**Kick-off: action camera with diving housing**

Dealers keep asking us for a complete kit for cyclists, surfers and holiday divers who won't pay flagship prices. We will build a small 1080p action camera with a removable clear diving housing, on a tilting finger joint and a quick-release buckle. Plan for 200,000 a year.

What it has to do:
- Stay dry and usable at 30 m, in fresh and salt water.
- Offer four controls (power, shutter, up, down) that work through the housing with gloves, at 10 N or less. Water pressure must never press one.
- Have a 2 inch rear screen, readable with the housing shut.
- Film for 80 minutes on one charge in the shut housing, also in still air at 25 °C.
- Let the user change cell and microSD card, and load the housing, without tools. It charges by micro-USB.
- Stay shut when snagged: take 10 N at the edge of whatever closes it.
- Ride on a helmet: with its mount and the camera level, at most 90 mm wide, 90 mm high, 55 mm deep and 160 g.
- Tilt through 100° or more, and hold its angle under 20 g shocks.

What it must fit:
- The common finger joint. The housing has two 3 mm fingers with a 3.2 mm gap and 5.3 mm holes for an M5 screw; the mount has three fingers.
- Our present helmet and handlebar base: a channel 28.5 mm wide, 3.5 mm high and 24.8 mm long, under lips 24 mm apart, with a guide rib 5.6 mm wide and 2.4 mm high along its floor. Nothing on the base stands above 6 mm, and beyond the channel's ends nothing stands above its floor.

Factory cost may be 30 dollars at most, with the cell but without card and packing.

We have our own assembly lines, board placement, moulding and toolroom. Regular suppliers cover die casting, machining, sheet metal, wire and cold-formed parts, rubber, glass, optics, plating, printing and standard hardware.

The designer's answer:

**What 30 m does to a small box**

Thirty metres is 0.3 MPa. A door big enough to load a camera with a 2 inch screen has a sealed area of about 65.5 × 46.5 mm, so the water pushes on it with 3,050 × 0.3 = 910 N. No small latch should carry that. I put the door behind, closing from outside, so that the water seats it. The latch then only squeezes the gasket. Port, controls and mount stay in one body, and the user opens only one seal.

The other load is shock. At 142 g, 20 g gives 0.142 × 20 × 9.81 = 28 N. It acts about 33 mm from the tilt axis, so the joint must hold 0.9 Nm.

**Packing the camera**

The display is 46 × 34.6 mm, which leads to a camera 59 wide and 40 high. Lens, holder and sensor reach 18.6 mm behind the camera's face. With the 10.4 mm cell behind them, the camera would be 12 mm deeper and the product 60 mm. Moving the mount back wins 5 mm at most, which leaves nothing under the 55 mm limit. So the lens goes 13 mm to the right and the cell stands beside it. The camera is 24.5 mm deep without its lens ring.

The cell is a bought 3.7 V, 900 mAh pack, which enters from below behind a clip-on door. Heat is the harder limit. At 2 W, with the screen lit and a processor of 1.1 W, I estimate the cell at 57 °C in still air at 25 °C, and filming stops at 55 °C. So the screen stays dark while filming until a key is pressed, which saves 0.15 W. I also assume a 9 × 9 mm processor that gives off 0.95 W at most, which saves as much again. At the 1.7 W that remain, the cell lasts 3.33 / 1.7 = 1.96 hours. I lead the processor's heat through a soft pad into a 0.8 mm aluminium plate on the front panel, away from the cell.

**Body and port**

The body is clear polycarbonate. Acrylic is as clear, but it is brittle, and here screws form threads in the plastic and a thumbscrew bends the fingers. Taken as a flat clamped plate, the 63.2 × 44.2 mm front face at 2.3 mm has 0.44 × 0.3 × 44.2² / 2.3² = 49 MPa, against a yield of about 62. At 2.0 mm the same sum gives 64. Holes, creep and repeated dives aren't in it, so the wall isn't proven yet: a stress analysis must show where it needs ribs. Doubling the wall would add about 27 g and take the product to 169 g, over the limit.

The cost aim makes me mould port, collars, hinge knuckle, latch lugs and mount fingers in one piece with the body, in a tool with four slides. Separate fittings would each need a joint, and some a seal.

A scratch in front of the lens spoils every film, so the window is a bought toughened glass disc, 32 × 2 mm. It lies on a 1.5 mm O-ring. The bezel bottoms on the port, which fixes the squeeze at 0.35 mm, or 23%. Its eight screws go into blind holes outside the seal.

**Controls that the sea can't press**

A rubber membrane over each key is the cheap answer. An 8 mm one would take 50 × 0.3 = 15 N at 30 m and press the key by itself. A 2 mm stem through an O-ring takes only 3.14 × 0.3 = 0.94 N. The spring, of 0.4 mm wire with two working coils, has 1.15 N/mm and is fitted 2 mm short, so it holds the stem out with 2.3 N. After the 1.1 mm stroke it gives 3.6 N, and the switch adds 1.6: 5.2 N, plus the seal's drag.

At 800,000 a year, turning the plungers from 8 mm bar would cut away 94% of the section along the stem. They are cold headed from stainless steel instead. Only the clip's groove is turned, and the sealing stem is left alone.

**Closing the door with a glove on**

I estimate 70 N for the whole gasket, about 40 N of it at the latch. A plain snap clip has to be pushed past its catch and then springs back, which gives squeeze away. I use a lever and a hook. The hook's pin sits 7.2 mm ahead of the lever's pivot. Shut, the pull passes 0.6 mm below that pivot, about 5° past centre, so the gasket holds the lever down.

A snag could still lift the lever, so a sprung acetal slider locks it under a catch on the body. A 10 N tug at the lever's front puts 10 × 10.8 / 3.7 = 29 N on the slider's bolt, and about 24 MPa in it. Opening takes three motions: slider aside, lever up, then hook off the door.

The gasket is very soft silicone, 20 Shore A, to keep that push low. It is 4.8 mm high and squeezed by 1.1. The door is 3.5 mm polycarbonate. At 30 m it bows about 1.3 mm by a plate sum (I allow 1.5) and its rim closes another 0.1, out of the 2.0 mm between door and screen.

**Joint and buckle**

The fingers follow the brief. The axis lies 7.6 mm below the body, which lets the housing tilt from 38° up to 85° down. A hand torque of 0.5 Nm gives about 500 N in the M5 screw. I allow 100 N for bending the fingers together. Four wet faces then hold 4 × 0.2 × 400 × 4.6 mm = 1.5 Nm, against the 0.9 needed.

The buckle has two spring arms with barbs. Each bends in by 1.5 mm to pass the 28.5 mm channel.

**Making and assembling it**

At this volume every plastic piece except the flat screen cover is injection moulded: polycarbonate for housing and mount, ABS for the camera, acetal for the slider. This asks for draft (0.6°), even walls and coring from the hidden side. The cover is laser cut from acrylic, the door's pads are die-cut foam, and the gasket is compression moulded. Pins are cold formed from stainless wire and knurled. O-rings, washers, E-clips, screws, the M5 bolt and its cap nut are catalogue parts, as are lens, sensor, display and cell.

The board gets its components, lens holder and sensor first. The cover goes on the shell from behind; display, edge keys, speaker, frame and board go in from the front. Then come lens, front key and panel, and from below the cell and its door. In the housing, each stem's seal, washer, spring, plunger and clip go in first, then window and bezel. The camera is loaded, the door pinned on, and the latch pinned together in its open position. Last, buckle and thumbscrew join the housing.

**Check against the brief**

- Dry at 30 m: by sums only; needs a pressure test. Salt water isn't answered: 304 stainless steel can pit in it, so the wetted metal must change to 316 and be tested. The model still has 304. The door gasket is the weak spot. Its 1.1 mm is 23% of its height, but once hinge, hook and door have given I expect 0.65 mm on the short sides, or about 14%, where I would like 15. At the worst tolerances and after creep about 0.25 mm is left. This stays open: hinge and hook must give less, or the gasket stand higher, before release.
- Controls: force met by sum, 5.2 N and 5.7 N at the longest stroke, with over 4 N left for seal drag, which is to be measured. Water takes 0.94 N of the 2.3 N preload, which leaves 1.4 N to return the stem against that drag. It also bows the walls in, and the plungers with them: by a plate sum 0.9 mm in the middle of the front, where a switch closes after 1.1. With camera and board lying nearest, an edge switch closes after 0.65. The bow at each stem must be worked out, and the pressure test must then show that no switch closes. Use with gloves is to be tested: fully pressed, a cap's dome lies 0.1 mm below its collar's rim, and 0.55 at the longest stroke. If a glove stops on the rim, the collars must be lower.
- Screen: size met, 2.0 inch behind a clear door; a brightness for daylight is still to be specified.
- 80 minutes: the charge is met by sum, the heat isn't shown. The cell lasts 117, and I rate it at 90. In still air at 25 °C the 57 °C at 2 W come down in proportion to 25 + 32 × 1.7 / 2 = 52 °C at 1.7 W, and filming stops at 55 °C. That is little room for an estimate: with the screen lit throughout, at 1.85 W, it would be 54.6 °C. To be measured over 80 minutes in the shut housing, with the processor that we buy. If filming stops early, it must draw less.
- Cell, card and loading without tools: met. A fingernail pushes the card into its socket, and again to eject it. Micro-USB: the socket is on the board, but its mouth lies 1.25 mm behind the face that stops the plug's grip, so common cables are to be tried in it, and the socket moved out if they don't hold.
- Snag of 10 N: lever and lock hold by sum; for a tug at the hook's edge, the noses' grip on it is still to be worked out and tested.
- Size: met, 78 × 79 × 48 mm deep of 90 × 90 × 55. Mass: met, 142 of 160 g.
- Tilt: met, 38 + 85 = 123°, where 100 are asked. Holding at 20 g: the joint holds by sum while 250 of its 400 N last. What creep leaves must be calculated; the whole needs a shock test.
- Finger joint and base: met, with 3 mm fingers 3.2 mm apart, 5.3 mm holes, 28.4 × 3.4 mm across the arms in the channel, and 0.2 mm of play along the base.
- 200,000 a year: the processes suit it, but cycle times and cavities have yet to be planned.
- Cost: not costed, so the 30 dollars are open until parts, moulding and assembly are priced. The one-piece body, headed plungers and catalogue hardware serve it.

Two more trade-offs. The bezel's upper and lower screws have only 1.4 mm of plastic beside their holes, because the port may not rise into the latch. And the board must be laid out again for the processor that we finally buy. This isn't in the model yet, which still has the board for the processor I assumed.

design.py (build123d, millimetres) builds the pieces and their assembly, and ends with product, the parts list, where each made piece names the folder of its shop programs. Its other words: bodies: what moves as one, the first standing still; joins: how the copies of a body hold; joints: a tree, each at 0 in the pose drawn; after: joints that move first; holds_by: the pair that keeps a setting, or hand, or load; stops: copies that meet at the end of a range; followers: pushed along until they touch; springs: their two ends; cables: drawn only; order: each copy with the way it comes from, and how far; show: about six seconds of the product at work; stands: false if it is held, hung or bolted down; mounted: what a wall, door or bench holds; comes_out: pulls right out; yearly: how many are made in a year; spec: the ratings, loads, sizes and flows of such a product; turn: leaves its place by turning. Part 1 of 2:

FILE: design.py
"""Action camera in a clear diving housing, on a finger pivot and a quick-release buckle.

Camera, housing and latch are built about the middle of the camera's face: x right, y back, z up.
"""
from math import cos, hypot, radians, sin, tan

from build123d import *


draft = 0.6
play = 0.2

# Camera
cam_w, cam_h, cam_d, cam_r, skin = 59, 40, 24.5, 2, 1.2
lens_x, lens_z = 13, 5.2
key_x, key_y, key_pitch = -17, 5, 11
key_d, key_proud, key_flange, key_play, switch_travel = 4.6, 0.3, 0.6, 0.3, 0.25
key_travel = key_play + switch_travel
ring_d, ring_h, lens_d, lens_out, glass_d = 23, 3.5, 19, 5.5, 15.5
lens_thread, lens_pitch, lens_end = 12, 0.5, 13.5  # M12 x 0.5 board lens
holder_d, holder_l, holder_ears, holder_turn = 14.4, 10.5, 18, 30
holder_w, sensor_w, sensor_t, sensor_seat, peg_d, peg_at = 14.6, 12.5, 1.5, 1, 1.2, 5.7
holder_pegs = [(lens_x + s * peg_at, lens_z - s * peg_at) for s in (1, -1)]
board_w, board_h, board_t, board_y = 54.4, 35.4, 1, 5.6
board_back = board_y + board_t
board_screws = [(-25.3, 15.6), (25.3, 15.6), (25.3, 0.3)]
holder_screws = [(lens_x + r * sin(radians(holder_turn)), lens_z + r * cos(radians(holder_turn))) for r in (holder_ears / 2, -holder_ears / 2)]
posts = [(-24.5, -15.8), (-24.5, 11.3), (2.1, -15.8)]
chip_at, chip_w, chip_t, gap_pad_t, spreader_t, spreader_r, spreader_hole = (-3.5, -9.2), 9, 0.9, 3, 0.8, 1.5, 7.5
spreader_corners = [(-23, -14.5), (26, -14.5), (26, -5.5), (2.5, -5.5), (2.5, 17), (-23, 17)]
plate_t, cell_w, cell_t, cell_h, cell_key, cell_x, cell_y = 1, 28, 10.4, 31, 2.4, -10.3, 13.3
cell_foot = -18.6
cell_top = cell_foot + cell_h
bay_w, bay_t = cell_w + 1, cell_t + 1
bay_side, bay_back = cell_x + bay_w / 2 + 1.1, cell_y + bay_t / 2 + plate_t
contact_w, contact_d, contact_pitch, contact_free, contact_press = 8, 5, 2.5, 2, 0.8  # the cell presses the pins in by 0.8
hatch_x0, hatch_tongue, clasp_w, clasp_h, clasp_span, clasp_barb = -26.6, 6, 8, 8, 4.15, 0.8
clasp_x = bay_side + 0.3
screen_w, screen_h, screen_t, cover_w, cover_h, cover_r, cover_t = 46, 34.6, 2, 50, 35.5, 2, 1
screen_back = cam_d - 2  # the display lies 0.5 clear of the battery bay
usb_z, card_z, card_edge, mic_x, lamp_x = 7.8, -9.6, 28, 6.2, (-12.4, -9.2)
usb_socket, card_socket = (5.5, 7.5, 2.6, 6.9, 1.9), (15, 14, 1.6, 11.2, 0.9)  # depth, width and height, then width and height of the mouth
speaker_d, speaker_t, speaker_at, speaker_pads, speaker_pitch = 10, 2.5, (14.5, 8), (24, -4.8), 2.2
flex_at, ribbon_at = (9.9, -10.7), (22.3, -13.8)  # connectors of sensor and display
tab_w, tab_t, tab_catch, barb = 4, 1, 7.6, 0.35
screw_d, screw_l, pilot_d, clear_d, boss_d = 1.4, 5, 1.1, 1.7, 3.2

# Housing and door: "off" sizes are measured outward from the camera's outline
gap, wall, corner = 2.1, 2.3, 3.1
root_r = 1.2  # inside, between the face and the walls
face_y, top_z = -gap - wall, cam_h / 2 + gap + wall
flange_off, flange_y, rim_y, rim_gap = 5.5, 21.6, 26.5, 0.1  # the gasket holds the rims apart until water pressure closes them
seat_off, seat_depth, lip_off, lip_t, lip_h = 4.45, 2.5, 2.05, 1.4, 3.6
gasket_off, gasket_w, gasket_h = 3.25, 1.8, 4.8  # 20 Shore A, so that its push bows the door little and it follows what hinge and hook give
gasket_outer, gasket_inner = 4, 10  # lean of its flanks: the tip lies outward, and lands on the seat as the door swings in
channel_w, channel_depth = 1.5, 1.2  # the door's groove pinches the gasket's foot all round
door_t, pad_w, pad_r, pad_t, pad_at = 3.5, 6, 1, 3, (24, 14.5)  # the door bows 1.5 at 30 m and stays off the screen
flange_z, door_y = cam_h / 2 + flange_off, rim_y + door_t
rib_t, rib_end, rib_ramp, rib_room, rib_x, rib_z = 1.4, 14, 7, 0.2, 11, 14
hinge_l, hinge_mid, knuckle_r = 56, 27, 2.3
hinge = (rim_y - rim_gap / 2, -flange_z - knuckle_r - 0.8)
pin_d, knurl_l, pin_tight, pin_free = 2, 3.5, 2.1, 2.2
knurl_d = pin_tight + 0.01  # drawn at its mean diameter: the teeth stand 0.1 prouder all round and bite into the hole

# Lens port
port_w, port_h, port_y, port_t, port_bore = 40, 38.2, -7, 2.7, 25
bezel_w, bezel_r, bezel_t, bezel_ring, bezel_bore, bezel_seat = 39, 7, 3.5, 37, 29, 1.9
bezel_screw_d, bezel_pilot, bezel_clear = 1.2, 1, 1.5  # thread and holes
screw_out, screw_pair = bezel_w / 2 - 2 * bezel_screw_d, 16.6  # set in to two diameters from the bezel's edge, so that it doesn't crack
window_d, window_t, window_lift, seal_bore, seal_cord, seal_depth = 32, 2, 0.1, 28, 1.5, 1.05  # the glass rides on its O-ring
bezel_screws = [p for a in (screw_out, -screw_out) for b in (screw_pair / 2, -screw_pair / 2) for p in ((a, b), (b, a))]

# Buttons: heights are measured outward from the camera's skin
collar_d, collar_top, collar_floor, front_collar_d = 11.2, 8.5, 4.3, 12.8
cap_d, cap_under, cap_rim, cap_dome, cup_d, cup_h = 8, 8.1, 0.6, 0.8, 9.2, 0.7
cap_seat = cap_under + 0.5  # recess that centres the spring
stem_d, stem_tip, groove_d, clip_t, gland_d, gland_h, washer_t = 2, 0.85, 1.5, 0.4, 3.6, 1.3, 0.3
spring_od, spring_wire, spring_free, spring_l = 5, 0.4, 6, cap_seat - collar_floor - washer_t
stroke = stem_tip - key_proud + key_travel  # 1.1, and 1.55 with camera and board lying furthest off; the spring allows 2

# Latch
latch_x, latch_y, latch_foot, latch_top = 8.5, -4, 24.6, 32
lever_w, cheek, spacer, lever_skin, lug_w, lug_r = 23.4, 1.6, 1.2, 1.2, 4, 2.2
hook_w, hook_h, fork_w, arm_w, hook_y, hook_skin, hook_wall = 52, 7.1, 35, 4.4, 12.3, 2.4, 2.5
pivot_a, pivot_b = (6.8, 28.5), (-0.4, 28.1)  # lever on the body, hook on the lever: shut, 5 degrees past centre
ridge_w, ridge_z, nose_w, nose_x, nose_h, nose_l = 40, 28.7, 8, 11, 1.2, 0.9
bear_z = ridge_z - nose_h - 0.3  # the hook bears on the door below this height, which keeps the pull past centre
pocket_x, lug_pitch = latch_x - lever_w / 2 + cheek, lever_w - 2 * cheek - lug_w - 0.3
slider_x, slider_l, slider_travel, thumb_w, thumb_y = 0.6, 4, 1.5, 4, (-2.2, 3.4)
catch_y, catch_z, catch_top, catch_lap, bolt_lead = (2, 4.6), 26.3, 29.4, 1, 0.6
lock_od, lock_wire, lock_free, lock_l = 3.2, 0.3, 19, pocket_x + lever_w - 2 * cheek - slider_x - slider_l

# Mount: the common action-camera finger joint, 3 mm fingers in 3.2 mm gaps on an M5 screw
finger_t, finger_gap, finger_hole, outer_finger, finger_r, fork_r = 3, 3.2, 5.3, 2.6, 6.5, 7
finger_x = (finger_t + finger_gap) / 2
clamp_x = finger_t / 2 + finger_gap + outer_finger
tilt_y, tilt_h, tilt_drop = 3.5, 14.6, 7.6
tilt_z = -top_z - tilt_drop
nut_af, nut_boss_d, nut_boss_l, bolt_d, bolt_l, bolt_head, bolt_at = 8, 11.6, 3.3, 5, 45, 3.5, 32.5
buckle_w, deck_h, rail_h, grip_h, ear_h = 31.5, 5.8, 3.4, 6.6, 8.2
tongue_w, tongue_y, tip_y, ear_y, ear_t, arm_x, arm_t = 12.4, -10.5, -19, 14.5, 2.5, 12, 2.2
arm_root, arm_swell = 8, 0.4  # the arms thicken toward their roots; behind these they join the deck, as flanges under the base's rails
knob_neck, knob_end, knob_d, scallop_r, scallop_at = 29, 38.6, 15.4, 12, (5.6, 35)


def front(y):
    """Sketch plane (x, z) that faces forward."""
    return Plane.XZ.offset(-y)


def side(x):
    """Sketch plane (y, z) that faces right."""
    return Plane.YZ.offset(x)


def level(z):
    return Plane.XY.offset(z)


def lean(depth):
    return depth * tan(radians(draft))


def span(u0, u1, v0, v1, mode=Mode.ADD):
    """Rectangle between two pairs of coordinates."""
    with Locations(((u0 + u1) / 2, (v0 + v1) / 2)):
        Rectangle(abs(u1 - u0), abs(v1 - v0), mode=mode)


def discs(points, d, mode=Mode.ADD):
    with Locations(*points):
        Circle(d / 2, mode=mode)


def outline(off, radius=corner, mode=Mode.ADD):
    """The camera's outline, grown by off."""
    RectangleRounded(cam_w + 2 * off, cam_h + 2 * off, radius + off, mode=mode)


def band(off, width):
    """A ring of that width round the camera, with its middle at off."""
    outline(off + width / 2)
    outline(off - width / 2, mode=Mode.SUBTRACT)


def rod(d, z0, z1, mode=Mode.ADD):
    with Locations((0, 0, (z0 + z1) / 2)):
        Cylinder(d / 2, abs(z1 - z0), mode=mode)


def cross_hole(at, d):
    """Hole along x through everything, at (y, z)."""
    with Locations((0, *at)):
        Cylinder(d / 2, 2 * cam_w, rotation=(0, 90, 0), mode=Mode.SUBTRACT)


def taken_up(pin):
    """Middle of the running hole for a pin at (y, z): the gasket's push lays the pin on the hole's back, so its play costs no squeeze."""
    return pin[0] - (pin_free - pin_d) / 2, pin[1]


def jacket(off, y0, y1, radius=corner):
    """Drafted block that narrows from y0 to y1 and stands off the camera at the depth of the keys."""
    with BuildPart() as part:
        with BuildSketch(front(y0)):
            outline(off + lean(abs(y0 - key_y)), radius)
        extrude(amount=y0 - y1, taper=draft)
    return part.part


# Each button's axis starts on the camera's skin and points outward: front, top, upper and lower side.
buttons = [Plane((key_x, 0, key_pitch / 2), x_dir=(1, 0, 0), z_dir=(0, -1, 0)),
           Plane((key_x, key_y, cam_h / 2), x_dir=(0, 1, 0), z_dir=(0, 0, 1)),
           *[Plane((-cam_w / 2, key_y, s * key_pitch / 2), x_dir=(0, 1, 0), z_dir=(-1, 0, 0)) for s in (1, -1)]]
# Snap tabs of the front panel: on the shell's inside, x outward, y along the wall.
tabs = [Location(at, angle) for at, angle in [((-2.5, cam_h / 2 - skin), 90), ((20, cam_h / 2 - skin), 90),
                                              ((17, skin - cam_h / 2), -90), ((skin - cam_w / 2, -12), 180)]]


def housing_room():
    """The inside of the housing, between its ribs and screw bosses."""
    ribs = [Location((s * cam_w / 2, z), 90 - s * 90) for s in (1, -1) for z in (-rib_z, 0, rib_z)]
    ribs += [Location((x, s * cam_h / 2), s * 90) for s in (1, -1) for x in (-rib_x, rib_x)]
    floor = port_y + port_t
    with BuildPart() as part:
        add(jacket(gap, rim_y, -gap))
        fillet(part.faces().sort_by(Axis.Y)[0].edges(), root_r)
        with BuildSketch(front(rim_y)):
            outline(seat_off)
        extrude(amount=seat_depth)
        with BuildSketch(front(root_r - gap)):
            with Locations((lens_x, lens_z)):
                RectangleRounded(32.4, 32.4, 4.5)
                discs(bezel_screws, boss_d + 0.2, Mode.SUBTRACT)
        extrude(amount=root_r - gap - floor)
        with BuildPart(mode=Mode.SUBTRACT):  # ribs, whose ends ramp down to the wall and lead the camera in
            with BuildSketch(front(floor)):
                with Locations(*ribs):
                    span(rib_room, gap + 1, -rib_t / 2, rib_t / 2)
            extrude(amount=floor - rib_end - rib_ramp, taper=draft)
            with BuildSketch(front(rib_end + rib_ramp)):
                outline(gap + 0.4)
            with BuildSketch(front(rib_end)):
                outline(rib_room)
            loft(mode=Mode.SUBTRACT)
        with BuildSketch(front(floor)):  # stops for the camera's face
            with Locations(*ribs):
                span(-0.7, gap, -rib_t / 2 - 0.1, rib_t / 2 + 0.1)
        extrude(amount=floor, taper=draft, mode=Mode.SUBTRACT)
    return part.part


def make_housing():
    with BuildPart() as part:
        add(jacket(gap + wall, flange_y, face_y))
        fillet(part.faces().sort_by(Axis.Y)[0].edges(), 2.5)
        with BuildSketch(front(rim_y - rim_gap)):
            outline(flange_off)
        extrude(amount=rim_y - rim_gap - flange_y, taper=draft)
        # lens port
        with BuildSketch(front(-1)):
            with Locations((lens_x, lens_z)):
                RectangleRounded(port_w, port_h, bezel_r + 0.5)
        extrude(amount=-1 - port_y, taper=draft)
        # button collars
        for axis, d in zip(buttons, [front_collar_d] + 3 * [collar_d]):
            with BuildPart() as collar:
                with BuildSketch(axis.offset(collar_floor - 1)):
                    Circle(d / 2)
                extrude(amount=collar_top - collar_floor + 1, taper=draft)
                fillet(collar.faces().sort_by(Axis(axis.origin, axis.z_dir))[-1].edges(), 0.4)
        with BuildSketch(side(-cam_w / 2 - collar_floor + 1)):
            span(key_y - 2.5, key_y + 2.5, -1.5, 1.5)
        extrude(amount=collar_floor - collar_top - 0.7, taper=draft)
        # mount fingers
        with BuildPart(mode=Mode.PRIVATE) as fingers:
            with BuildSketch(side(0)):
                discs([(tilt_y, tilt_z)], 2 * finger_r)
                with Locations((tilt_y, tilt_z)):
                    Polygon((-finger_r, 0), (finger_r, 0), (finger_r + 1, tilt_drop + 1.5), (-finger_r - 0.2, tilt_drop + 1.5), align=None)
            extrude(amount=clamp_x, both=True)
            with BuildSketch(level(tilt_z + tilt_drop + 2)):
                with Locations((finger_x, tilt_y), (-finger_x, tilt_y)):
                    Rectangle(finger_t + 2 * lean(tilt_drop + 2), 4 * finger_r)
            extrude(amount=-3 * finger_r, taper=draft, mode=Mode.INTERSECT)
            cross_hole((tilt_y, tilt_z), finger_hole)
        add(fingers)
        # hinge knuckle
        with BuildSketch(side(0)):
            discs([hinge], 2 * knuckle_r)
            Polygon((hinge[0] - knuckle_r, hinge[1]), (rim_y - rim_gap, hinge[1]), (rim_y - rim_gap, 0.5 - flange_z), (flange_y + 1, 0.5 - flange_z), align=None)
        extrude(amount=hinge_mid / 2 - play / 2, both=True)
        cross_hole(taken_up(hinge), pin_free)
        # latch lugs and the slider's catch
        with BuildPart(mode=Mode.PRIVATE) as lugs:
            with BuildSketch(side(latch_x)):
                with Locations(pivot_a):
                    Circle(lug_r)
                    Polygon((-lug_r, 0), (-lug_r - 0.1, -4.6), (lug_r + 0.1, -4.6), (lug_r, 0), align=None)
            extrude(amount=lever_w / 2, both=True)
            with BuildSketch(level(top_z - 1)):
                with Locations((latch_x - lug_pitch / 2, pivot_a[0]), (latch_x + lug_pitch / 2, pivot_a[0])):
                    Rectangle(lug_w, 4 * lug_r)
            extrude(amount=10, taper=draft, mode=Mode.INTERSECT)
            cross_hole(taken_up(pivot_a), pin_free)
        add(lugs)
        with BuildSketch(front(catch_y[1] + 0.5)):  # its ramp starts 1.3 left of the slider's bolt
            x0, x1 = pocket_x + 2 * play, slider_x - play
            Polygon((x0, top_z - 0.5), (x1, top_z - 0.5), (x1, catch_z), (slider_x + catch_lap, catch_z), (slider_x + catch_lap, catch_z + 0.6),
                    (x0 + 0.5, catch_top), (x0, catch_top), align=None)
        extrude(amount=catch_y[1] + 0.5 - catch_y[0])
        add(housing_room(), mode=Mode.SUBTRACT)
        # window opening, seal groove and blind screw holes
        port = front(port_y).shift_origin((lens_x, port_y, lens_z))
        with BuildSketch(port):
            Circle(port_bore / 2)
        extrude(amount=-port_t, mode=Mode.SUBTRACT)
        with BuildSketch(port):
            Circle(seal_bore / 2 + 1.9)
            Circle(seal_bore / 2 - 0.1, mode=Mode.SUBTRACT)
        extrude(amount=-seal_depth, mode=Mode.SUBTRACT)
        with BuildSketch(port):
            discs(bezel_screws, bezel_pilot)
        extrude(amount=bezel_seat - screw_l - 0.7, mode=Mode.SUBTRACT)
        # collar bores, cups for washer and spring, O-ring glands and stem holes
        for axis in buttons:
            with BuildSketch(axis.offset(collar_top)):
                if axis is buttons[0]:
                    Circle(front_collar_d / 2 - 1.1)
                    with PolarLocations(front_collar_d / 2, 4):
                        Rectangle(front_collar_d - cap_d - 0.5, 1.5, mode=Mode.SUBTRACT)
                else:
                    Circle(cap_d / 2 + 0.3)
            extrude(amount=collar_floor - collar_top, taper=draft, mode=Mode.SUBTRACT)
            with Locations(axis):
                rod(cup_d, collar_floor, collar_floor + cup_h)
                rod(spring_od + 0.3, collar_floor, collar_floor + cup_h, Mode.SUBTRACT)
                rod(gland_d, collar_floor - gland_h, collar_floor, Mode.SUBTRACT)
                rod(stem_d + play, gap - 0.2, collar_floor, Mode.SUBTRACT)
    return part.part


def make_door():
    with BuildPart() as part:
        with BuildSketch(front(rim_y)):
            outline(flange_off)
        extrude(amount=-door_t)
        fillet(part.faces().sort_by(Axis.Y)[-1].edges(), 1)
        with BuildSketch(front(rim_y)):
            outline(lip_off)
            outline(lip_off - lip_t, mode=Mode.SUBTRACT)
        extrude(amount=lip_h, taper=draft)
        # ridge and two noses for the hook
        with BuildSketch(front(rim_y)):
            span(-ridge_w / 2, ridge_w / 2, flange_z - 2, ridge_z)
        extrude(amount=-door_t, taper=draft)
        with BuildSketch(front(door_y)):
            span(-ridge_w, ridge_w, bear_z, ridge_z)
        extrude(amount=0.3, mode=Mode.SUBTRACT)
        with BuildSketch(side(nose_x), side(-nose_x)):  # bevelled below, so that the slack hook lifts over them
            Polygon((door_y - 0.3, bear_z), (door_y + nose_l, bear_z + nose_l + 0.3), (door_y + nose_l, ridge_z), (door_y - 0.3, ridge_z), align=None)
        extrude(amount=nose_w / 2, both=True)
        for s in (1, -1):
            with BuildSketch(side(s * (hinge_mid + play) / 2)):
                discs([hinge], 2 * knuckle_r)
                span(rim_y, hinge[0] + knuckle_r, hinge[1], 1.5 - flange_z)
            extrude(amount=s * (hinge_l - hinge_mid - play) / 2)
        cross_hole(hinge, pin_tight)
        with BuildSketch(front(rim_y)):
            band(gasket_off, channel_w)
        extrude(amount=-channel_depth, mode=Mode.SUBTRACT)
    return part.part


def make_gasket():
    with BuildPart() as part:
        with BuildSketch(front(rim_y)):
            band(gasket_off, gasket_w)
        extrude(amount=-channel_depth)
        with BuildSketch(front(rim_y)):
            outline(gasket_off + gasket_w / 2)
        extrude(amount=gasket_h - channel_depth, taper=gasket_outer)
        with BuildSketch(front(rim_y)):
            outline(gasket_off - gasket_w / 2)
        extrude(amount=gasket_h - channel_depth, taper=-gasket_inner, mode=Mode.SUBTRACT)
        fillet(part.edges().group_by(Axis.Y)[0] + part.edges().group_by(Axis.Y)[-1], 0.5)
    return part.part


def make_pad():
    with BuildPart() as part:
        with BuildSketch():
            RectangleRounded(pad_w, pad_w, pad_r)
        extrude(amount=pad_t)
    return part.part


def make_bezel():
    recess = window_t + window_lift
    with BuildPart() as part:
        with BuildSketch():
            RectangleRounded(bezel_w, bezel_w, bezel_r)
        extrude(amount=bezel_t, taper=draft)
        with BuildSketch(Plane.XZ):  # window recess, flared opening, flat ring and sloping corners
            Polygon((window_d / 2 + 0.3, 0), (bezel_w, 0), (bezel_w, 0.5), (bezel_ring / 2, bezel_t), (bezel_bore / 2, bezel_t),
                    (bezel_bore / 2 - 0.8, recess + 0.5), (bezel_bore / 2 - 0.8, recess), (window_d / 2 + 0.3, recess), align=None)
        revolve(axis=Axis.Z, mode=Mode.INTERSECT)
        with BuildSketch(level(bezel_seat)):
            with PolarLocations(screw_out + 2, 4):
                with Locations((0, screw_pair / 2), (0, -screw_pair / 2)):
                    SlotCenterToCenter(4, 3.4)
        extrude(amount=bezel_t, mode=Mode.SUBTRACT)
        with BuildSketch():
            discs(bezel_screws, bezel_clear)
        extrude(amount=bezel_t, mode=Mode.SUBTRACT)
    return part.part


def make_plunger():
    with BuildPart() as part:
        with BuildSketch(Plane.XZ):
            with BuildLine():
                rim = cap_under + cap_rim
                Polyline((0, rim + cap_dome), (0, stem_tip), (stem_d / 2 - 0.2, stem_tip), (stem_d / 2, stem_tip + 0.2),
                         (stem_d / 2, cap_seat - 0.2), (stem_d / 2 + 0.2, cap_seat), (spring_od / 2 + 0.1, cap_seat),
                         (spring_od / 2 + 0.3, cap_under), (cap_d / 2, cap_under), (cap_d / 2, rim))
                TangentArc((0, rim + cap_dome), (cap_d / 2, rim), tangent=(1, 0))
            make_face()
            span(groove_d / 2, stem_d, gap - clip_t - 0.05, gap, Mode.SUBTRACT)  # for a DIN 6799 clip
        revolve(axis=Axis.Z)
    return part.part

def make_lever():
    tail = pivot_a[0] + pivot_a[1] - top_z
    with BuildPart() as part:
        with BuildSketch(level(latch_foot)):
            span(latch_x - lever_w / 2, latch_x + lever_w / 2, latch_y, tail)
        extrude(amount=latch_top - latch_foot, taper=draft)
        fillet(part.edges().group_by(Axis.Z)[0].sort_by(Axis.Y)[-1], pivot_a[1] - latch_foot)
        fillet(part.edges().group_by(Axis.Z)[-1].sort_by(Axis.Y)[0], 1.5)
        fillet(part.faces().sort_by(Axis.X)[0].edges().filter_by(lambda e: e.center().Z > latch_foot + 1 and e.center().Y < pivot_a[0])
               + part.faces().sort_by(Axis.X)[-1].edges().filter_by(lambda e: e.center().Z > latch_foot + 1 and e.center().Y < pivot_a[0]), 0.6)
        with BuildPart(mode=Mode.PRIVATE) as spacers:  # they centre the hook and carry both pins
            with BuildSketch(side(latch_x)):
                y0, y1, top = pivot_b[0] - lug_r, pivot_a[0] + lug_r, pivot_a[1] + lug_r
                Polygon((y0 - 0.1, latch_foot), (pivot_a[0], latch_foot), (y1 + 0.1, latch_foot + lug_r), (y1, top), (pivot_b[0] - 1, top), (y0, top - 1.5), align=None)
            extrude(amount=lever_w, both=True)
            with BuildSketch(level(latch_foot)):
                span(latch_x - lever_w / 2 - spacer, latch_x + lever_w / 2 + spacer, latch_y, tail)
            extrude(amount=latch_top - latch_foot, taper=draft, mode=Mode.INTERSECT)
        add(spacers)
        with BuildSketch(level(latch_foot)):  # feet that stop it on the housing
            with Locations((pocket_x - cheek / 2, -0.5), (pocket_x + lever_w - 1.5 * cheek, -0.5)):
                Rectangle(cheek - 0.2, 2.5)
        extrude(amount=top_z - lean(key_y) - latch_foot)
        with BuildSketch(level(latch_foot)):
            span(pocket_x, pocket_x + lever_w - 2 * cheek, latch_y + cheek, tail + 1)
        extrude(amount=latch_top - lever_skin - latch_foot, taper=draft, mode=Mode.SUBTRACT)
        with BuildSketch(front(latch_y)):  # notch for a fingernail
            span(pocket_x + 1, pocket_x + lever_w - 2 * cheek - 1, top_z, latch_foot + 0.8)
        extrude(amount=-cheek - 0.5, mode=Mode.SUBTRACT)
        with BuildSketch(level(latch_top)):  # window for the slider
            span(pocket_x + 0.1, pocket_x + 0.1 + thumb_w + slider_travel, thumb_y[0] - 0.15, thumb_y[1] + 0.15)
        extrude(amount=-lever_skin - 0.1, mode=Mode.SUBTRACT)
        with BuildSketch(level(latch_top)):  # two thumb dents
            discs([(latch_x - 1.6, 1)], 3.6)
            with Locations((latch_x + 4.5, 1)):
                SlotOverall(5.6, 3.6)
        extrude(amount=-0.2, mode=Mode.SUBTRACT)
        cross_hole(pivot_a, pin_tight)
        cross_hole(taken_up(pivot_b), pin_free)
    return part.part


def make_hook():
    left, right, back = latch_x - fork_w / 2, hook_w / 2, door_y + hook_wall
    with BuildPart() as part:
        with BuildSketch(level(latch_foot)) as plan:
            span(-right, right, hook_y, back)
            span(left, left + arm_w, latch_y - 1.5, hook_y)
            span(right - arm_w, right, latch_y - 1.5, hook_y)
            fillet(plan.vertices().sort_by_distance((left, hook_y))[0], 4)
            fillet([v for v in plan.vertices() if abs(v.X) > right - 0.1 and v.Y > 0], 1.5)
            fillet([v for v in plan.vertices() if v.X > left + 1 and v.X < right - 1 and abs(v.Y - hook_y) < 0.1], 0.5)
            fillet(plan.vertices().group_by(Axis.Y)[0], 1)
        extrude(amount=hook_h, taper=draft)
        fillet(part.edges().group_by(Axis.Z)[-1], 0.8)
        with BuildSketch(side(0)):  # round ends about the pin
            span(latch_y - 2, pivot_b[0], latch_foot - 1, latch_top + 1)
            discs([pivot_b], 2 * (pivot_b[0] - latch_y), Mode.SUBTRACT)
        extrude(amount=hook_w, both=True, mode=Mode.SUBTRACT)
        with BuildSketch(level(latch_foot)):  # cored from below
            span(2 - right, right - 2, hook_y + 2, door_y + lean(bear_z - latch_foot) + 0.01)
            for x in (left, right - arm_w):
                span(x + 1.5, x + arm_w - 1.5, pivot_b[0] + 3, hook_y)
        extrude(amount=hook_h - hook_skin, taper=draft, mode=Mode.SUBTRACT)
        with BuildSketch(side(0)):  # room for the flange
            Polygon((flange_y - 4, latch_foot), (back + 1, latch_foot), (back + 1, flange_z + 0.4), (flange_y - 2, flange_z + 0.4), align=None)
        extrude(amount=hook_w, both=True, mode=Mode.SUBTRACT)
        with BuildSketch(front(back)):  # slots for the door's noses
            for x in (nose_x, -nose_x):
                span(x - nose_w / 2 - 0.4, x + nose_w / 2 + 0.4, bear_z, ridge_z + 0.3)
        extrude(amount=hook_wall + 0.1, mode=Mode.SUBTRACT)
        cross_hole(pivot_b, pin_tight)
    return part.part


def make_slider():
    tail = catch_y[1] - 0.5
    with BuildPart() as part:
        with BuildSketch(side(slider_x)):  # eye and bolt
            span(thumb_y[0], catch_y[0] - play, latch_foot, latch_top - lever_skin - play)
            span(0, tail, latch_foot, catch_z - play)
        extrude(amount=slider_l, taper=draft)
        with BuildSketch(level(latch_foot)):  # lead-in where the bolt meets the catch's ramp
            Polygon((slider_x, tail - bolt_lead), (slider_x + bolt_lead, tail), (slider_x, tail), align=None)
        extrude(amount=catch_z - latch_foot, mode=Mode.SUBTRACT)
        with BuildSketch(side(pocket_x + 0.1 + thumb_w)) as thumb:
            span(*thumb_y, latch_top - lever_skin - 1, latch_top + 0.6)
            fillet(thumb.vertices().group_by(Axis.Y)[-1], 0.6)
        extrude(amount=-thumb_w, taper=draft)
        cross_hole(pivot_b, pin_free)
    return part.part


def make_pin(length, knurl=knurl_l):
    """Pivot pin with a knurl at its upper end."""
    with BuildPart() as part:
        rod(pin_d, 0, length)
        rod(knurl_d, length - knurl, length)
        chamfer(part.edges().group_by(Axis.Z)[0], 0.3)
    return part.part


def make_hinge_pin():
    return make_pin(hinge_l)


def make_lever_pin():
    return make_pin(lever_w + 2 * spacer - 0.2, cheek + spacer - 0.3)


def make_hook_pin():
    return make_pin(fork_w - 0.2)


def make_buckle():
    deck_x, tip_x, root_x, pivot = clamp_x + nut_boss_l, tongue_w / 2 + 0.2, arm_x - arm_swell, (0, tilt_h)
    with BuildPart() as part:
        # spring arm, barbed tip and finger grip
        with BuildSketch() as arm:
            with BuildLine():
                Polyline((buckle_w / 2, tongue_y - 2.5), (buckle_w / 2, tongue_y), (arm_x + arm_t, tongue_y), (arm_x + arm_t, ear_y + 1),
                         (root_x, ear_y + 1), (root_x, arm_root - 2), (arm_x, tongue_y + 1), (tip_x, tongue_y - 3), (tip_x, tip_y))
                RadiusArc((tip_x, tip_y), (buckle_w / 2, tongue_y - 2.5), -11)
            make_face()
            fillet(arm.vertices().sort_by(Axis.Y)[0], 1.5)
        extrude(amount=rail_h, taper=draft)
        with BuildSketch(level(rail_h)) as grip:  # it ends ahead of the barb's face, clear of the base's rails
            with BuildLine():
                Polyline((arm_x + 1.2, tongue_y - 3.5), (arm_x + 1.2, tongue_y - 0.3), (arm_x - 1.4, tongue_y - 0.3),
                         (tip_x + 0.2, tongue_y - 3.3), (tip_x + 0.2, tip_y + 0.4))
                RadiusArc((tip_x + 0.2, tip_y + 0.4), (arm_x + 1.2, tongue_y - 3.5), -7.5)
            make_face()
            fillet(grip.vertices().sort_by(Axis.Y)[0], 1.3)
        extrude(amount=grip_h - rail_h, taper=draft)
        fillet(part.edges().group_by(Axis.Z)[-1], 0.4)
        with BuildSketch():
            discs([(tip_x + 3.3, tip_y + 4)], 3)
        extrude(amount=grip_h - 2, taper=draft, mode=Mode.SUBTRACT)
        with BuildSketch():
            span(deck_x - 1, arm_x + 1, arm_root - 2, ear_y + 1)
            with Locations(((deck_x + root_x) / 2, arm_root - 3)):
                SlotOverall(6, root_x - deck_x + 0.1, rotation=90, mode=Mode.SUBTRACT)
        extrude(amount=rail_h)
        mirror(about=Plane.YZ)
        # stop bar with its two ears
        with BuildSketch(level(0)):
            span(0.7 - buckle_w / 2, buckle_w / 2 - 0.7, ear_y, ear_y + ear_t)
        extrude(amount=ear_h, taper=draft)
        chamfer(part.edges().group_by(Axis.Z)[-1].filter_by(Axis.Y), 1.2)
        with BuildSketch(level(ear_h)):
            span(-clamp_x, clamp_x, ear_y - 1, ear_y + ear_t + 1)
        extrude(amount=deck_h - ear_h, mode=Mode.SUBTRACT)
        with BuildSketch(level(ear_h)):  # each ear's face is sunk beside a rim
            for s in (1, -1):
                span(s * (deck_x + 0.4), s * (buckle_w / 2 - 2), ear_y - 1, ear_y + 0.8)
        extrude(amount=rail_h - ear_h, taper=draft, mode=Mode.SUBTRACT)
        # deck and tongue
        with BuildSketch() as deck:
            span(-deck_x, deck_x, -fork_r - 0.7, ear_y + 1)
            span(-tongue_w / 2, tongue_w / 2, tongue_y, 0)
            fillet(deck.vertices().filter_by(lambda v: v.Y < 0), 1)
        extrude(amount=deck_h, taper=draft)
        with BuildSketch(side(0)):
            Polygon((tongue_y - 0.2, deck_h - 1), (tongue_y + 1, deck_h + 0.2), (tongue_y - 0.2, deck_h + 0.2), align=None)
        extrude(amount=tongue_w / 2, both=True, mode=Mode.SUBTRACT)
        with BuildSketch(level(deck_h)):  # shoulders behind the fingers
            for s in (1, -1):
                span(s * (clamp_x - 0.5), s * (deck_x - 0.2), fork_r + 1.5, ear_y + 1)
        extrude(amount=ear_h - deck_h + 0.3, taper=draft)
        # three fingers and the nut's boss
        with BuildPart(mode=Mode.PRIVATE) as fork:
            with BuildSketch(side(-deck_x)):
                discs([pivot], 2 * fork_r)
                Polygon((-fork_r - 0.3, deck_h), (fork_r + 0.3, deck_h), (fork_r, tilt_h), (-fork_r, tilt_h), align=None)
            extrude(amount=2 * deck_x)
            with BuildSketch(level(deck_h)):
                grown = 2 * lean(tilt_h - deck_h)
                Rectangle(2 * clamp_x + grown + 0.2, 4 * fork_r)
                with Locations((finger_x, 0), (-finger_x, 0)):
                    Rectangle(finger_gap - grown, 5 * fork_r, mode=Mode.SUBTRACT)
            extrude(amount=3 * fork_r, taper=draft, mode=Mode.INTERSECT)
            with BuildSketch(side(-clamp_x + 0.5)):
                discs([pivot], nut_boss_d)
                Polygon((-nut_boss_d / 2 - 0.3, deck_h), (nut_boss_d / 2 + 0.3, deck_h), (nut_boss_d / 2, tilt_h), (-nut_boss_d / 2, tilt_h), align=None)
            extrude(amount=-nut_boss_l - 0.3)
        add(fork)
        with BuildSketch(side(-clamp_x)):  # pocket for a DIN 1587 M5 nut, with three crush ribs
            with Locations(pivot):
                RegularPolygon((nut_af + 0.1) / 2, 6, major_radius=False, rotation=30)
                with PolarLocations(nut_af / 2 + 0.25, 3):
                    Circle(0.4, mode=Mode.SUBTRACT)
        extrude(amount=-nut_boss_l, mode=Mode.SUBTRACT)
        with BuildSketch(side(clamp_x)):  # seat for the knob
            discs([pivot], 8.6)
        extrude(amount=1, mode=Mode.SUBTRACT)
        cross_hole(pivot, finger_hole)
        # channel for the base's guide rib, and coring
        with BuildSketch():
            span(-3, 3, tongue_y - 1, ear_y + ear_t + 1)
        extrude(amount=2.6, mode=Mode.SUBTRACT)
        with BuildSketch():
            for s in (1, -1):
                span(s * 4.8, s * (deck_x - 1.8), -fork_r + 1.2, ear_y - 0.5)
        extrude(amount=deck_h - 1.8, taper=draft, mode=Mode.SUBTRACT)
        with BuildSketch(level(deck_h - 1.8)):
            span(2 - deck_x, 1.2 - clamp_x, -3.8, 3.8)
        extrude(amount=4.5, taper=draft, mode=Mode.SUBTRACT)
    return part.part


def make_bolt():
    with BuildPart() as part:
        with BuildSketch():
            RegularPolygon(nut_af / 2, 6, major_radius=False)
        extrude(amount=bolt_head)
        rod(bolt_d, -bolt_l, 0)
    return part.part


def knob_profile():
    """The round blank of the knob, along z, measured from the middle finger."""
    with BuildPart() as part:
        with BuildSketch(Plane.XZ) as profile:
            with BuildLine():
                Spline((4, clamp_x), (4.2, 16), (5.1, 26), (5.2, knob_neck), tangents=((0.015, 1), (0.015, 1)))
                Polyline((5.2, knob_neck), (6.2, knob_neck + 1), (knob_d / 2, knob_end - 1.7), (knob_d / 2, knob_end), (3.5, knob_end),
                         (3.3, bolt_at + bolt_head), (0, bolt_at + bolt_head), (0, clamp_x), (4, clamp_x))
            make_face()
            fillet(profile.vertices().sort_by_distance((knob_d / 2, knob_end))[0], 0.8)
        revolve(axis=Axis.Z)
    return part.part


def make_knob():
    with BuildPart() as part:
        add(knob_profile())
        with BuildPart(mode=Mode.PRIVATE) as scoop:
            with BuildSketch(Plane.XZ):
                with Locations((0, scallop_r / 2)):
                    SlotCenterToCenter(scallop_r, 2 * scallop_r, rotation=90)
                split(bisect_by=Plane.YZ)
            revolve(axis=Axis.Z)
        with PolarLocations(0, 3, start_angle=-90):
            with Locations(Location((scallop_at[0] + scallop_r, 0, scallop_at[1]), (0, -2, 0))):
                add(scoop, mode=Mode.SUBTRACT)
        add(Pos(0, 0, bolt_at) * make_bolt(), mode=Mode.SUBTRACT)
    return part.part


def shell_room():
    """The inside of the camera's shell, between its bosses and the display's ribs.."""
    with BuildPart() as part:
        add(jacket(-skin, 0, screen_back, cam_r))
        with BuildSketch(front(screen_back)):
            discs(board_screws, boss_d + 0.3)
            for x, z in board_screws:
                span(x, x * 1.2, z - 0.65, z + 0.65)
        extrude(amount=screen_back - board_back - plate_t, taper=draft, mode=Mode.SUBTRACT)
        with BuildSketch(front(screen_back)):  # the ribs stand proud of the display, and those on the left carry the battery bay
            with GridLocations(screen_w + 6.4, 16, 2, 2):
                Rectangle(6, 1)
            with Locations(*[(x, s * (screen_h / 2 + 2.2)) for x in (-20, 3, 18) for s in (1, -1)]):
                Rectangle(1, 4)
        extrude(amount=screen_back - bay_back, mode=Mode.SUBTRACT)
    return part.part


def plug_relief():
    """Room for the USB plug's grip, in shell and panel.."""
    with Locations((cam_w / 2 + 0.25, board_y - 1.3, usb_z)):
        Box(1, 9, 11, mode=Mode.SUBTRACT)


def make_shell():
    with BuildPart() as part:
        add(jacket(0, skin, cam_d, cam_r))
        fillet(part.faces().sort_by(Axis.Y)[-1].edges(), 1)
        add(shell_room(), mode=Mode.SUBTRACT)
        # openings and screw holes
        with BuildSketch(front(board_back + plate_t)):
            discs(board_screws, pilot_d)
        extrude(amount=-screw_l, mode=Mode.SUBTRACT)
        with BuildSketch(front(cam_d)):
            RectangleRounded(cover_w + play, cover_h + play, cover_r)
        extrude(amount=cover_t, mode=Mode.SUBTRACT)
        with BuildSketch(front(cam_d)):
            Rectangle(screen_w - 4.5, screen_h - 3.5)
        extrude(amount=cam_d - screen_back, mode=Mode.SUBTRACT)
        with Locations(*buttons[1:]):
            rod(key_d + 0.4, -skin - 0.2, 1, Mode.SUBTRACT)
        with BuildSketch(front(tab_catch - 0.1)):
            with Locations(*tabs):
                span(-0.2, 2, -tab_w / 2 - 0.3, tab_w / 2 + 0.3)
        extrude(amount=-2, mode=Mode.SUBTRACT)
        with BuildSketch(side(cam_w / 2 + 1)):  # micro-USB plug, microSD card and speaker
            with Locations((board_y - 1.3, usb_z)):
                RectangleRounded(3.6, 8.6, 1)
            with Locations((board_y - 0.8, card_z)):
                RectangleRounded(1.8, 12, 0.5)
                SlotOverall(7, 4, rotation=90)  # a fingernail pushes the card in, and again to eject it
            with Locations(speaker_at):
                with GridLocations(2.2, 1, 3, 1):
                    SlotOverall(6, 1.2, rotation=90)
        extrude(amount=-skin - 1.2, mode=Mode.SUBTRACT)
        plug_relief()
        with BuildSketch(level(cam_h / 2 + 1)):  # microphone, and the lamps for recording and charging
            with Locations((mic_x, board_y - 2)):
                SlotOverall(3.5, 1.2)
            discs([(x, board_y - 0.5) for x in lamp_x], 1.4)
        extrude(amount=-skin - 1.2, mode=Mode.SUBTRACT)
        with BuildSketch(level(-cam_h / 2 - 1)):  # cell, the door's clasp, and room for a fingernail
            span(hatch_x0, clasp_x + 1.5, cell_y - bay_t / 2, cell_y + bay_t / 2)
            span(clasp_x, clasp_x + clasp_span + 0.05, cell_y - clasp_w / 2 - play, cell_y + clasp_w / 2 + play)
            with Locations((clasp_x + clasp_span, cell_y)):
                RectangleRounded(5, 4.4, 1.5)
        extrude(amount=skin + 1.4, mode=Mode.SUBTRACT)
    return part.part


def make_panel():
    with BuildPart() as part:
        add(jacket(0, skin, 0, cam_r))  # it lies on the shell's rim all round
        fillet(part.faces().sort_by(Axis.Y)[0].edges(), 0.5)
        plug_relief()
        with Locations(front(0).location * Pos(lens_x, lens_z, ring_h / 2)):
            Cone(ring_d / 2, ring_d / 2 - 0.2, ring_h)
        chamfer(part.faces().sort_by(Axis.Y)[0].edges(), 0.4)
        with BuildSketch(front(-ring_h)):
            discs([(lens_x, lens_z)], lens_d + 0.7)
            discs([(key_x, key_pitch / 2)], key_d + 0.5)
        extrude(amount=-ring_h - skin, taper=draft, mode=Mode.SUBTRACT)
        # corner spigots, posts that keep the board down, and snap tabs
        with BuildSketch(front(skin)):
            outline(-skin - 0.1, cam_r)
            Rectangle(cam_w - 2 * skin - 2.2, cam_h - 2 * skin - 2.2, mode=Mode.SUBTRACT)
            Rectangle(cam_w, cam_h - 10, mode=Mode.SUBTRACT)
            Rectangle(cam_w - 10, cam_h, mode=Mode.SUBTRACT)
        extrude(amount=-skin)
        with BuildSketch(front(skin)):
            discs(posts, 1.6)
        extrude(amount=skin - board_y + 0.1, taper=draft)
        with BuildPart(mode=Mode.PRIVATE) as tab:
            with BuildSketch(Plane.XZ):
                Polygon((-0.12, -skin), (-0.12 - tab_t, -skin), (-0.04 - tab_t, -tab_catch - 1.5), (-0.2, -tab_catch - 1.5),
                        (barb, -tab_catch - 0.3), (barb, -tab_catch), (-0.05, -tab_catch), align=None)
            extrude(amount=tab_w / 2, both=True)
            with BuildSketch(level(-skin)):
                Rectangle(6, tab_w)
            extrude(amount=-tab_catch - 1, taper=draft, mode=Mode.INTERSECT)
        add([front(0).location * at * tab.part for at in tabs])
    return part.part


def make_spreader():  # takes the processor's heat to the panel, away from the cell
    with BuildPart() as part:
        with BuildSketch() as plate:
            Polygon(*spreader_corners, align=None)
            fillet(plate.vertices(), spreader_r)
            discs([(key_x, key_pitch / 2)], spreader_hole, Mode.SUBTRACT)
        extrude(amount=spreader_t)
    return part.part


def make_key():
    with BuildPart() as part:
        rod(key_d, -skin, key_proud)
        fillet(part.edges().group_by(Axis.Z)[-1], 0.3)
        rod(key_d + 1.6, -skin - key_flange, -skin)
    return part.part


def board_outline():
    """Main board and frame plate: notched for the panel's tabs and the keys' travel, with three screw holes."""
    RectangleRounded(board_w, board_h, 1)
    with Locations(*tabs):
        RectangleRounded(3.6, tab_w + 1.5, 0.6, mode=Mode.SUBTRACT)
    with Locations(Location((key_x, board_h / 2 + 1 - key_play), 90), *[(key_play - 1 - board_w / 2, s * key_pitch / 2) for s in (1, -1)]):
        RectangleRounded(2, key_d + 3.4, 0.6, mode=Mode.SUBTRACT)
    discs(board_screws, clear_d, Mode.SUBTRACT)


def make_board():
    with BuildPart() as part:
        with BuildSketch():
            board_outline()
            with Locations((card_edge - 3, card_z)):  # it reaches out to the wall under the card socket
                RectangleRounded(6, board_h + 2 * card_z, 0.5)
            discs(holder_screws, clear_d, Mode.SUBTRACT)
            discs(holder_pegs, peg_d + 0.1, Mode.SUBTRACT)
            discs([(lens_x, lens_z)], lens_thread + 0.8, Mode.SUBTRACT)
        extrude(amount=board_t)
    return part.part


def keyed(w, t):
    """Section of the cell and of its bay: one corner is cut off, so that it goes in one way only."""
    with BuildSketch(mode=Mode.PRIVATE) as section:
        Rectangle(w, t)
        chamfer(section.vertices().sort_by_distance((w, t))[0], cell_key)
    return section.sketch


def make_frame():
    with BuildPart() as part:
        with BuildSketch(front(board_back)):
            board_outline()
            span(bay_side - 0.5, lens_x + holder_w / 2 + 0.3, -board_h, lens_z + holder_w / 2 + 0.3, Mode.SUBTRACT)  # lens holder
            discs(holder_screws[:1], boss_d + 1, Mode.SUBTRACT)
            span(lens_x, board_w, -board_h, -2.5, Mode.SUBTRACT)  # ribbon connectors
            span(board_w / 2 - 5, board_w, usb_z - 4.7, usb_z + 4.7, Mode.SUBTRACT)  # legs of the USB socket
        extrude(amount=-plate_t)
        # battery bay
        with BuildSketch(front(board_back)):
            span(2 * cell_x - bay_side, bay_side, cell_foot, cell_top + 1.4)
        extrude(amount=board_back - bay_back, taper=draft)
        with BuildSketch(level(cell_foot)):
            with Locations((cell_x, cell_y)):
                add(keyed(bay_w, bay_t))
        extrude(amount=cell_h + 0.3, taper=draft, mode=Mode.SUBTRACT)
        with BuildSketch(front(board_back)):  # room for the contacts
            span(cell_x - contact_w / 2 - 0.5, cell_x + contact_w / 2 + 0.5, cell_top - 0.7, board_h)
        extrude(amount=-contact_d - 0.5, taper=draft, mode=Mode.SUBTRACT)
        with BuildSketch(level(cell_foot)):  # room for the battery door's tongue
            span(-cam_w / 2, cell_x, cell_y - hatch_tongue / 2 - 0.5, cell_y + hatch_tongue / 2 + 0.5)
        extrude(amount=1.8, mode=Mode.SUBTRACT)
    return part.part

def make_hatch():
    sill = skin - cam_h / 2 + lean(cell_y + clasp_w / 2 - key_y) - cell_foot  # the inside of the shell's wall
    with BuildPart() as part:
        with BuildSketch(front(cell_y)):  # its bevelled end butts on the opening's edge
            with Locations((0, cell_foot)):
                Polygon((hatch_x0 + 0.1, 0), (hatch_x0 + 0.6, -skin), (clasp_x + 1.05, -skin), (clasp_x + 1.05, 0), align=None)
        extrude(amount=bay_t / 2 - 0.15, both=True)
        with BuildSketch(front(cell_y)):  # tongue
            with Locations((hatch_x0, cell_foot + sill)):
                Polygon((-1, 0), (1.5, 0), (0.7, 1.1), (-1, 1.1), align=None)
        extrude(amount=hatch_tongue / 2, both=True)
        with BuildPart():  # hairpin clasp: its square barb lies on the shell's wall until a fingernail presses the free leg in
            with BuildSketch(front(cell_y)):
                with Locations((clasp_x, cell_foot)):
                    tip = clasp_span + clasp_barb
                    Polygon((0, -skin), (1.05, -skin), (1.05, 0), (1.15, clasp_h - 1.1), (2.2, clasp_h - 1.1), (clasp_span - 1.05, -skin), (clasp_span, -skin),
                            (clasp_span, sill), (tip, sill), (tip, 0.3), (clasp_span - 0.35, 2.3), (3.2, clasp_h - 0.8), (2.4, clasp_h), (0.9, clasp_h),
                            (0.1, clasp_h - 0.8), align=None)
            extrude(amount=clasp_w / 2, both=True)
            with BuildSketch(level(cell_foot - skin)):
                span(clasp_x - 1, clasp_x + tip + 1, cell_y - clasp_w / 2, cell_y + clasp_w / 2)
            extrude(amount=clasp_h + 2 * skin, taper=draft, mode=Mode.INTERSECT)
    return part.part


def make_holder(bore=lens_thread, bore_draft=0):
    depth = holder_l + sensor_seat
    with BuildPart() as part:
        with BuildSketch(level(-depth)):
            RectangleRounded(holder_w, holder_w, 1)
        extrude(amount=sensor_seat + 1.5, taper=draft)
        with BuildSketch(level(-depth)):
            Circle(holder_d / 2)
        extrude(amount=depth, taper=draft)
        for length, width, angle in (holder_ears, boss_d + 0.4, 90 - holder_turn), (2 * hypot(peg_at, peg_at), 2 * peg_d, -45):
            with BuildSketch(level(-depth)):
                SlotCenterToCenter(length, width, rotation=angle)
            extrude(amount=depth, taper=draft)
        with Locations((-lens_x, -lens_z)):  # two pegs set it on the board, two screws hold it
            with Locations(*holder_pegs):
                rod(peg_d, 0, board_t - 0.1)
            with Locations(*holder_screws):
                rod(pilot_d, -screw_l, 0, Mode.SUBTRACT)
        with BuildSketch(level(-depth)):  # the pocket centres the sensor and sets it level
            Rectangle(sensor_w + 0.1, sensor_w + 0.1)
        extrude(amount=sensor_seat, mode=Mode.SUBTRACT)
        with BuildSketch(level(-holder_l)):
            Circle(bore / 2)
        extrude(amount=holder_l, taper=bore_draft, mode=Mode.SUBTRACT)
    return part.part


def make_cover():
    with BuildPart() as part:
        with BuildSketch():
            RectangleRounded(cover_w, cover_h, cover_r)
        extrude(amount=cover_t)
    return part.part


# Bought parts


def make_tube(outer, bore, length):
    with BuildPart() as part:
        rod(outer, 0, length)
        if bore:
            rod(bore, 0, length, Mode.SUBTRACT)
    return part.part


def make_block(w, h, t):
    with BuildPart() as part:
        Box(w, h, t, align=(Align.CENTER, Align.CENTER, Align.MIN))
    return part.part


def make_socket(depth, w, h, mouth_w, mouth_h):
    """Socket on the board's front, open to the right; its contacts aren't drawn."""
    with BuildPart() as part:
        Box(depth, w, h, align=(Align.MAX, Align.CENTER, Align.MIN))
        with Locations((0, 0, h / 2)):
            Box(depth - 1, mouth_w, mouth_h, align=(Align.MAX, Align.CENTER, Align.CENTER), mode=Mode.SUBTRACT)
    return part.part


def make_cell():
    with BuildPart() as part:
        extrude(keyed(cell_w, cell_t), amount=cell_h)
    return part.part


def make_oring(bore, cord):
    with BuildPart() as part:
        Torus((bore + cord) / 2, cord / 2)
    return part.part


def make_clip():
    with BuildPart() as part:
        with BuildSketch():
            Circle(2)
            Circle(groove_d / 2, mode=Mode.SUBTRACT)
            Polygon((0, 0.64), (-0.4, 0.64), (-2, 0.9), (-2, -0.9), (-0.4, -0.64), (0, -0.64), align=None, mode=Mode.SUBTRACT)
        extrude(amount=clip_t)
    return part.part


def make_screw(d, head_d, head_h):
    with BuildPart() as part:
        rod(head_d, 0, head_h)
        fillet(part.edges().group_by(Axis.Z)[-1], 0.5)
        rod(d, -screw_l, 0)
        chamfer(part.edges().group_by(Axis.Z)[0], 0.5)
        with BuildSketch(level(head_h)):
            Rectangle(head_d - 1.2, 0.4)
            Rectangle(0.4, head_d - 1.2)
        extrude(amount=-0.7, mode=Mode.SUBTRACT)
    return part.part


def make_nut():
    with BuildPart() as part:
        rod(7.6, 0, 10)
        fillet(part.edges().group_by(Axis.Z)[-1], 3.7)
        with BuildSketch():
            RegularPolygon(nut_af / 2, 6, major_radius=False)
        extrude(amount=4)
        rod(bolt_d, 0, 7.5, Mode.SUBTRACT)
    return part.part


def make_lens():
    """Barrel, with the stepped baffle behind its front element."""
    r = glass_d / 2
    with BuildPart() as part:
        with BuildSketch(Plane.XZ):
            Polygon((0, -lens_end), (lens_thread / 2, -lens_end), (lens_thread / 2, -1.5), (lens_d / 2, -1.5), (lens_d / 2, lens_out - 1),
                    (lens_d / 2 - 0.5, lens_out - 0.5), (r + 0.8, lens_out - 0.5), (r, lens_out - 1.2), (r, 2.5), (4.7, 2.5), (4.4, 1.7),
                    (3, 1.7), (2.7, 0.9), (1.3, 0.9), (1, -0.5), (0, -0.5), align=None)
        revolve(axis=Axis.Z)
    return part.part


def make_lens_glass():
    with BuildPart() as part:
        with BuildSketch(Plane.XZ):
            with BuildLine():
                Polyline((0, lens_out), (0, 2.5), (glass_d / 2, 2.5), (glass_d / 2, lens_out - 1.4))
                TangentArc((0, lens_out), (glass_d / 2, lens_out - 1.4), tangent=(1, 0))
            make_face()
        revolve(axis=Axis.Z)
    return part.part


def make_contacts():
    """Three sprung pins in a block on the back of the board, as the cell presses them in; their tips stand on z = 0."""
    with BuildPart() as part:
        with BuildSketch(level(contact_free - contact_press)):
            span(-contact_w / 2, contact_w / 2, 0, contact_d)
        extrude(amount=3)
        with Locations(*[(k * contact_pitch, contact_d - 1.5) for k in (-1, 0, 1)]):
            rod(1, 0, contact_free - contact_press)
    return part.part


key_back = -skin - key_flange
switch_tip = key_back - key_play


def make_front_switch():
    with BuildPart() as part:
        with BuildSketch(level(-board_y)):
            Rectangle(5.1, 5.1)
        extrude(amount=1.3)
        rod(2.1, switch_tip - 3.1, switch_tip, Mode.SUBTRACT)
    return part.part


def make_edge_switch():
    with BuildPart() as part:
        with BuildSketch(level(switch_tip - 0.65)):
            span(board_y - key_y - 1.35, board_y - key_y, -1.75, 1.75)
        extrude(amount=-2.9)
        with BuildSketch(level(switch_tip)):
            Rectangle(0.9, 1.8)
        extrude(amount=-1.7, mode=Mode.SUBTRACT)
    return part.part


speaker_x = cam_w / 2 - skin - lean(speaker_at[0] + speaker_d / 4 - key_y) - speaker_t
cam_z = tilt_h - tilt_z
camera = Pos(0, 0, cam_z)
on_axis = [camera * axis.location for axis in buttons]


def facing(x, y, z):
    """Place in the camera for a piece whose z points forward."""
    return camera * Pos(x, y, z) * Rot(90, 0, 0)


def crosswise(x, y, z):
    """Place in the camera for a piece whose z points right."""
    return camera * Pos(x, y, z) * Rot(0, 90, 0)


if __name__ == "__main__":
    bezel_screw, board_screw = make_screw(bezel_screw_d, 2.3, 1), make_screw(screw_d, 2.7, 1.15)
    plunger, key, pad, clip = make_plunger(), make_key(), make_pad(), make_clip()
    spring, washer = make_tube(spring_od, spring_od - 2 * spring_wire, spring_l), make_tube(5, 2.2, washer_t)
    stem_seal, edge_switch, edge_stem = make_oring(stem_d, 1), make_edge_switch(), make_block(0.8, 1.7, 1.4)
    assembly = Compound(children=[
        Pos(0, tilt_y, 0) * make_buckle(),  # Buckle-1
        crosswise(-clamp_x, tilt_y, tilt_z) * Rot(180, 0, 0) * make_nut(),  # Cap nut-1
        crosswise(bolt_at, tilt_y, tilt_z) * make_bolt(),  # Bolt-1
        crosswise(0, tilt_y, tilt_z) * make_knob(),  # Knob-1
        camera * make_housing(),  # Housing-1
        facing(lens_x, port_y + seal_depth - seal_cord / 2, lens_z) * make_oring(seal_bore, seal_cord),  # Window seal-1
        facing(lens_x, port_y - window_lift, lens_z) * make_tube(window_d, 0, window_t),  # Window-1
        facing(lens_x, port_y, lens_z) * make_bezel(),  # Bezel-1
        *[facing(lens_x + x, port_y - bezel_seat, lens_z + z) * bezel_screw for x, z in bezel_screws],  # Bezel screw
        *[at * plunger for at in on_axis],  # Plunger
        *[at * Pos(0, 0, collar_floor + washer_t) * spring for at in on_axis],  # Button spring
        *[at * Pos(0, 0, collar_floor) * washer for at in on_axis],  # Washer
        *[at * Pos(0, 0, collar_floor - gland_h + 0.5) * stem_seal for at in on_axis],  # Stem seal
        *[at * Pos(0, 0, gap - clip_t) * clip for at in on_axis],  # E-clip
        camera * make_door(),  # Door-1
        camera * make_gasket(),  # Gasket-1
        *[facing(s * pad_at[0], rim_y, t * pad_at[1]) * pad for s in (1, -1) for t in (1, -1)],  # Pad
        crosswise(-hinge_l / 2, *hinge) * make_hinge_pin(),  # Hinge pin-1
        camera * make_lever(),  # Latch lever-1
        camera * make_hook(),  # Latch hook-1
        camera * make_slider(),  # Slider-1
        crosswise(slider_x + slider_l, *pivot_b) * make_tube(lock_od, lock_od - 2 * lock_wire, lock_l),  # Slider spring-1
        crosswise(latch_x - lever_w / 2 - spacer + 0.1, *pivot_a) * make_lever_pin(),  # Lever pin-1
        crosswise(latch_x - fork_w / 2 + 0.1, *pivot_b) * make_hook_pin(),  # Hook pin-1
        camera * make_shell(),  # Camera shell-1
        camera * make_panel(),  # Front panel-1
        camera * make_frame(),  # Frame-1
        camera * make_hatch(),  # Battery door-1
        facing(0, cam_d, 0) * make_cover(),  # Screen cover-1
        facing(0, screen_back, 0) * make_block(screen_w, screen_h, screen_t),  # Display-1
        facing(0, board_back, 0) * make_board(),  # Main board-1
        facing(chip_at[0], board_y, chip_at[1]) * make_block(chip_w, chip_w, chip_t),  # Processor-1
        facing(card_edge, board_y, usb_z) * make_socket(*usb_socket),  # USB socket-1
        facing(card_edge, board_y, card_z) * make_socket(*card_socket),  # Card socket-1
        facing(chip_at[0], skin + spreader_t + gap_pad_t, chip_at[1]) * make_block(chip_w, chip_w, gap_pad_t),  # Thermal pad-1
        facing(0, skin + spreader_t, 0) * make_spreader(),  # Heat spreader-1
        *[facing(x, board_y, z) * board_screw for x, z in board_screws + holder_screws],  # Board screw
        facing(lens_x, board_back, lens_z) * make_holder(),  # Lens holder-1
        facing(lens_x, board_back + holder_l + sensor_t, lens_z) * make_block(sensor_w, sensor_w, sensor_t),  # Image sensor-1
        facing(lens_x, 0, lens_z) * make_lens(),  # Lens-1
        facing(lens_x, 0, lens_z) * make_lens_glass(),  # Lens glass-1
        *[at * key for at in on_axis],  # Key
        on_axis[0] * make_front_switch(),  # Front switch-1
        on_axis[0] * Pos(0, 0, switch_tip - 2.8) * make_tube(2, 0, 2.8),  # Front switch stem-1
        *[at * edge_switch for at in on_axis[1:]],  # Edge switch
        *[at * Pos(0, 0, switch_tip - 1.4) * edge_stem for at in on_axis[1:]],  # Edge switch stem
        camera * Pos(cell_x, board_back, cell_top) * make_contacts(),  # Battery contacts-1
        camera * Pos(cell_x, cell_y, cell_foot) * make_cell(),  # Battery-1
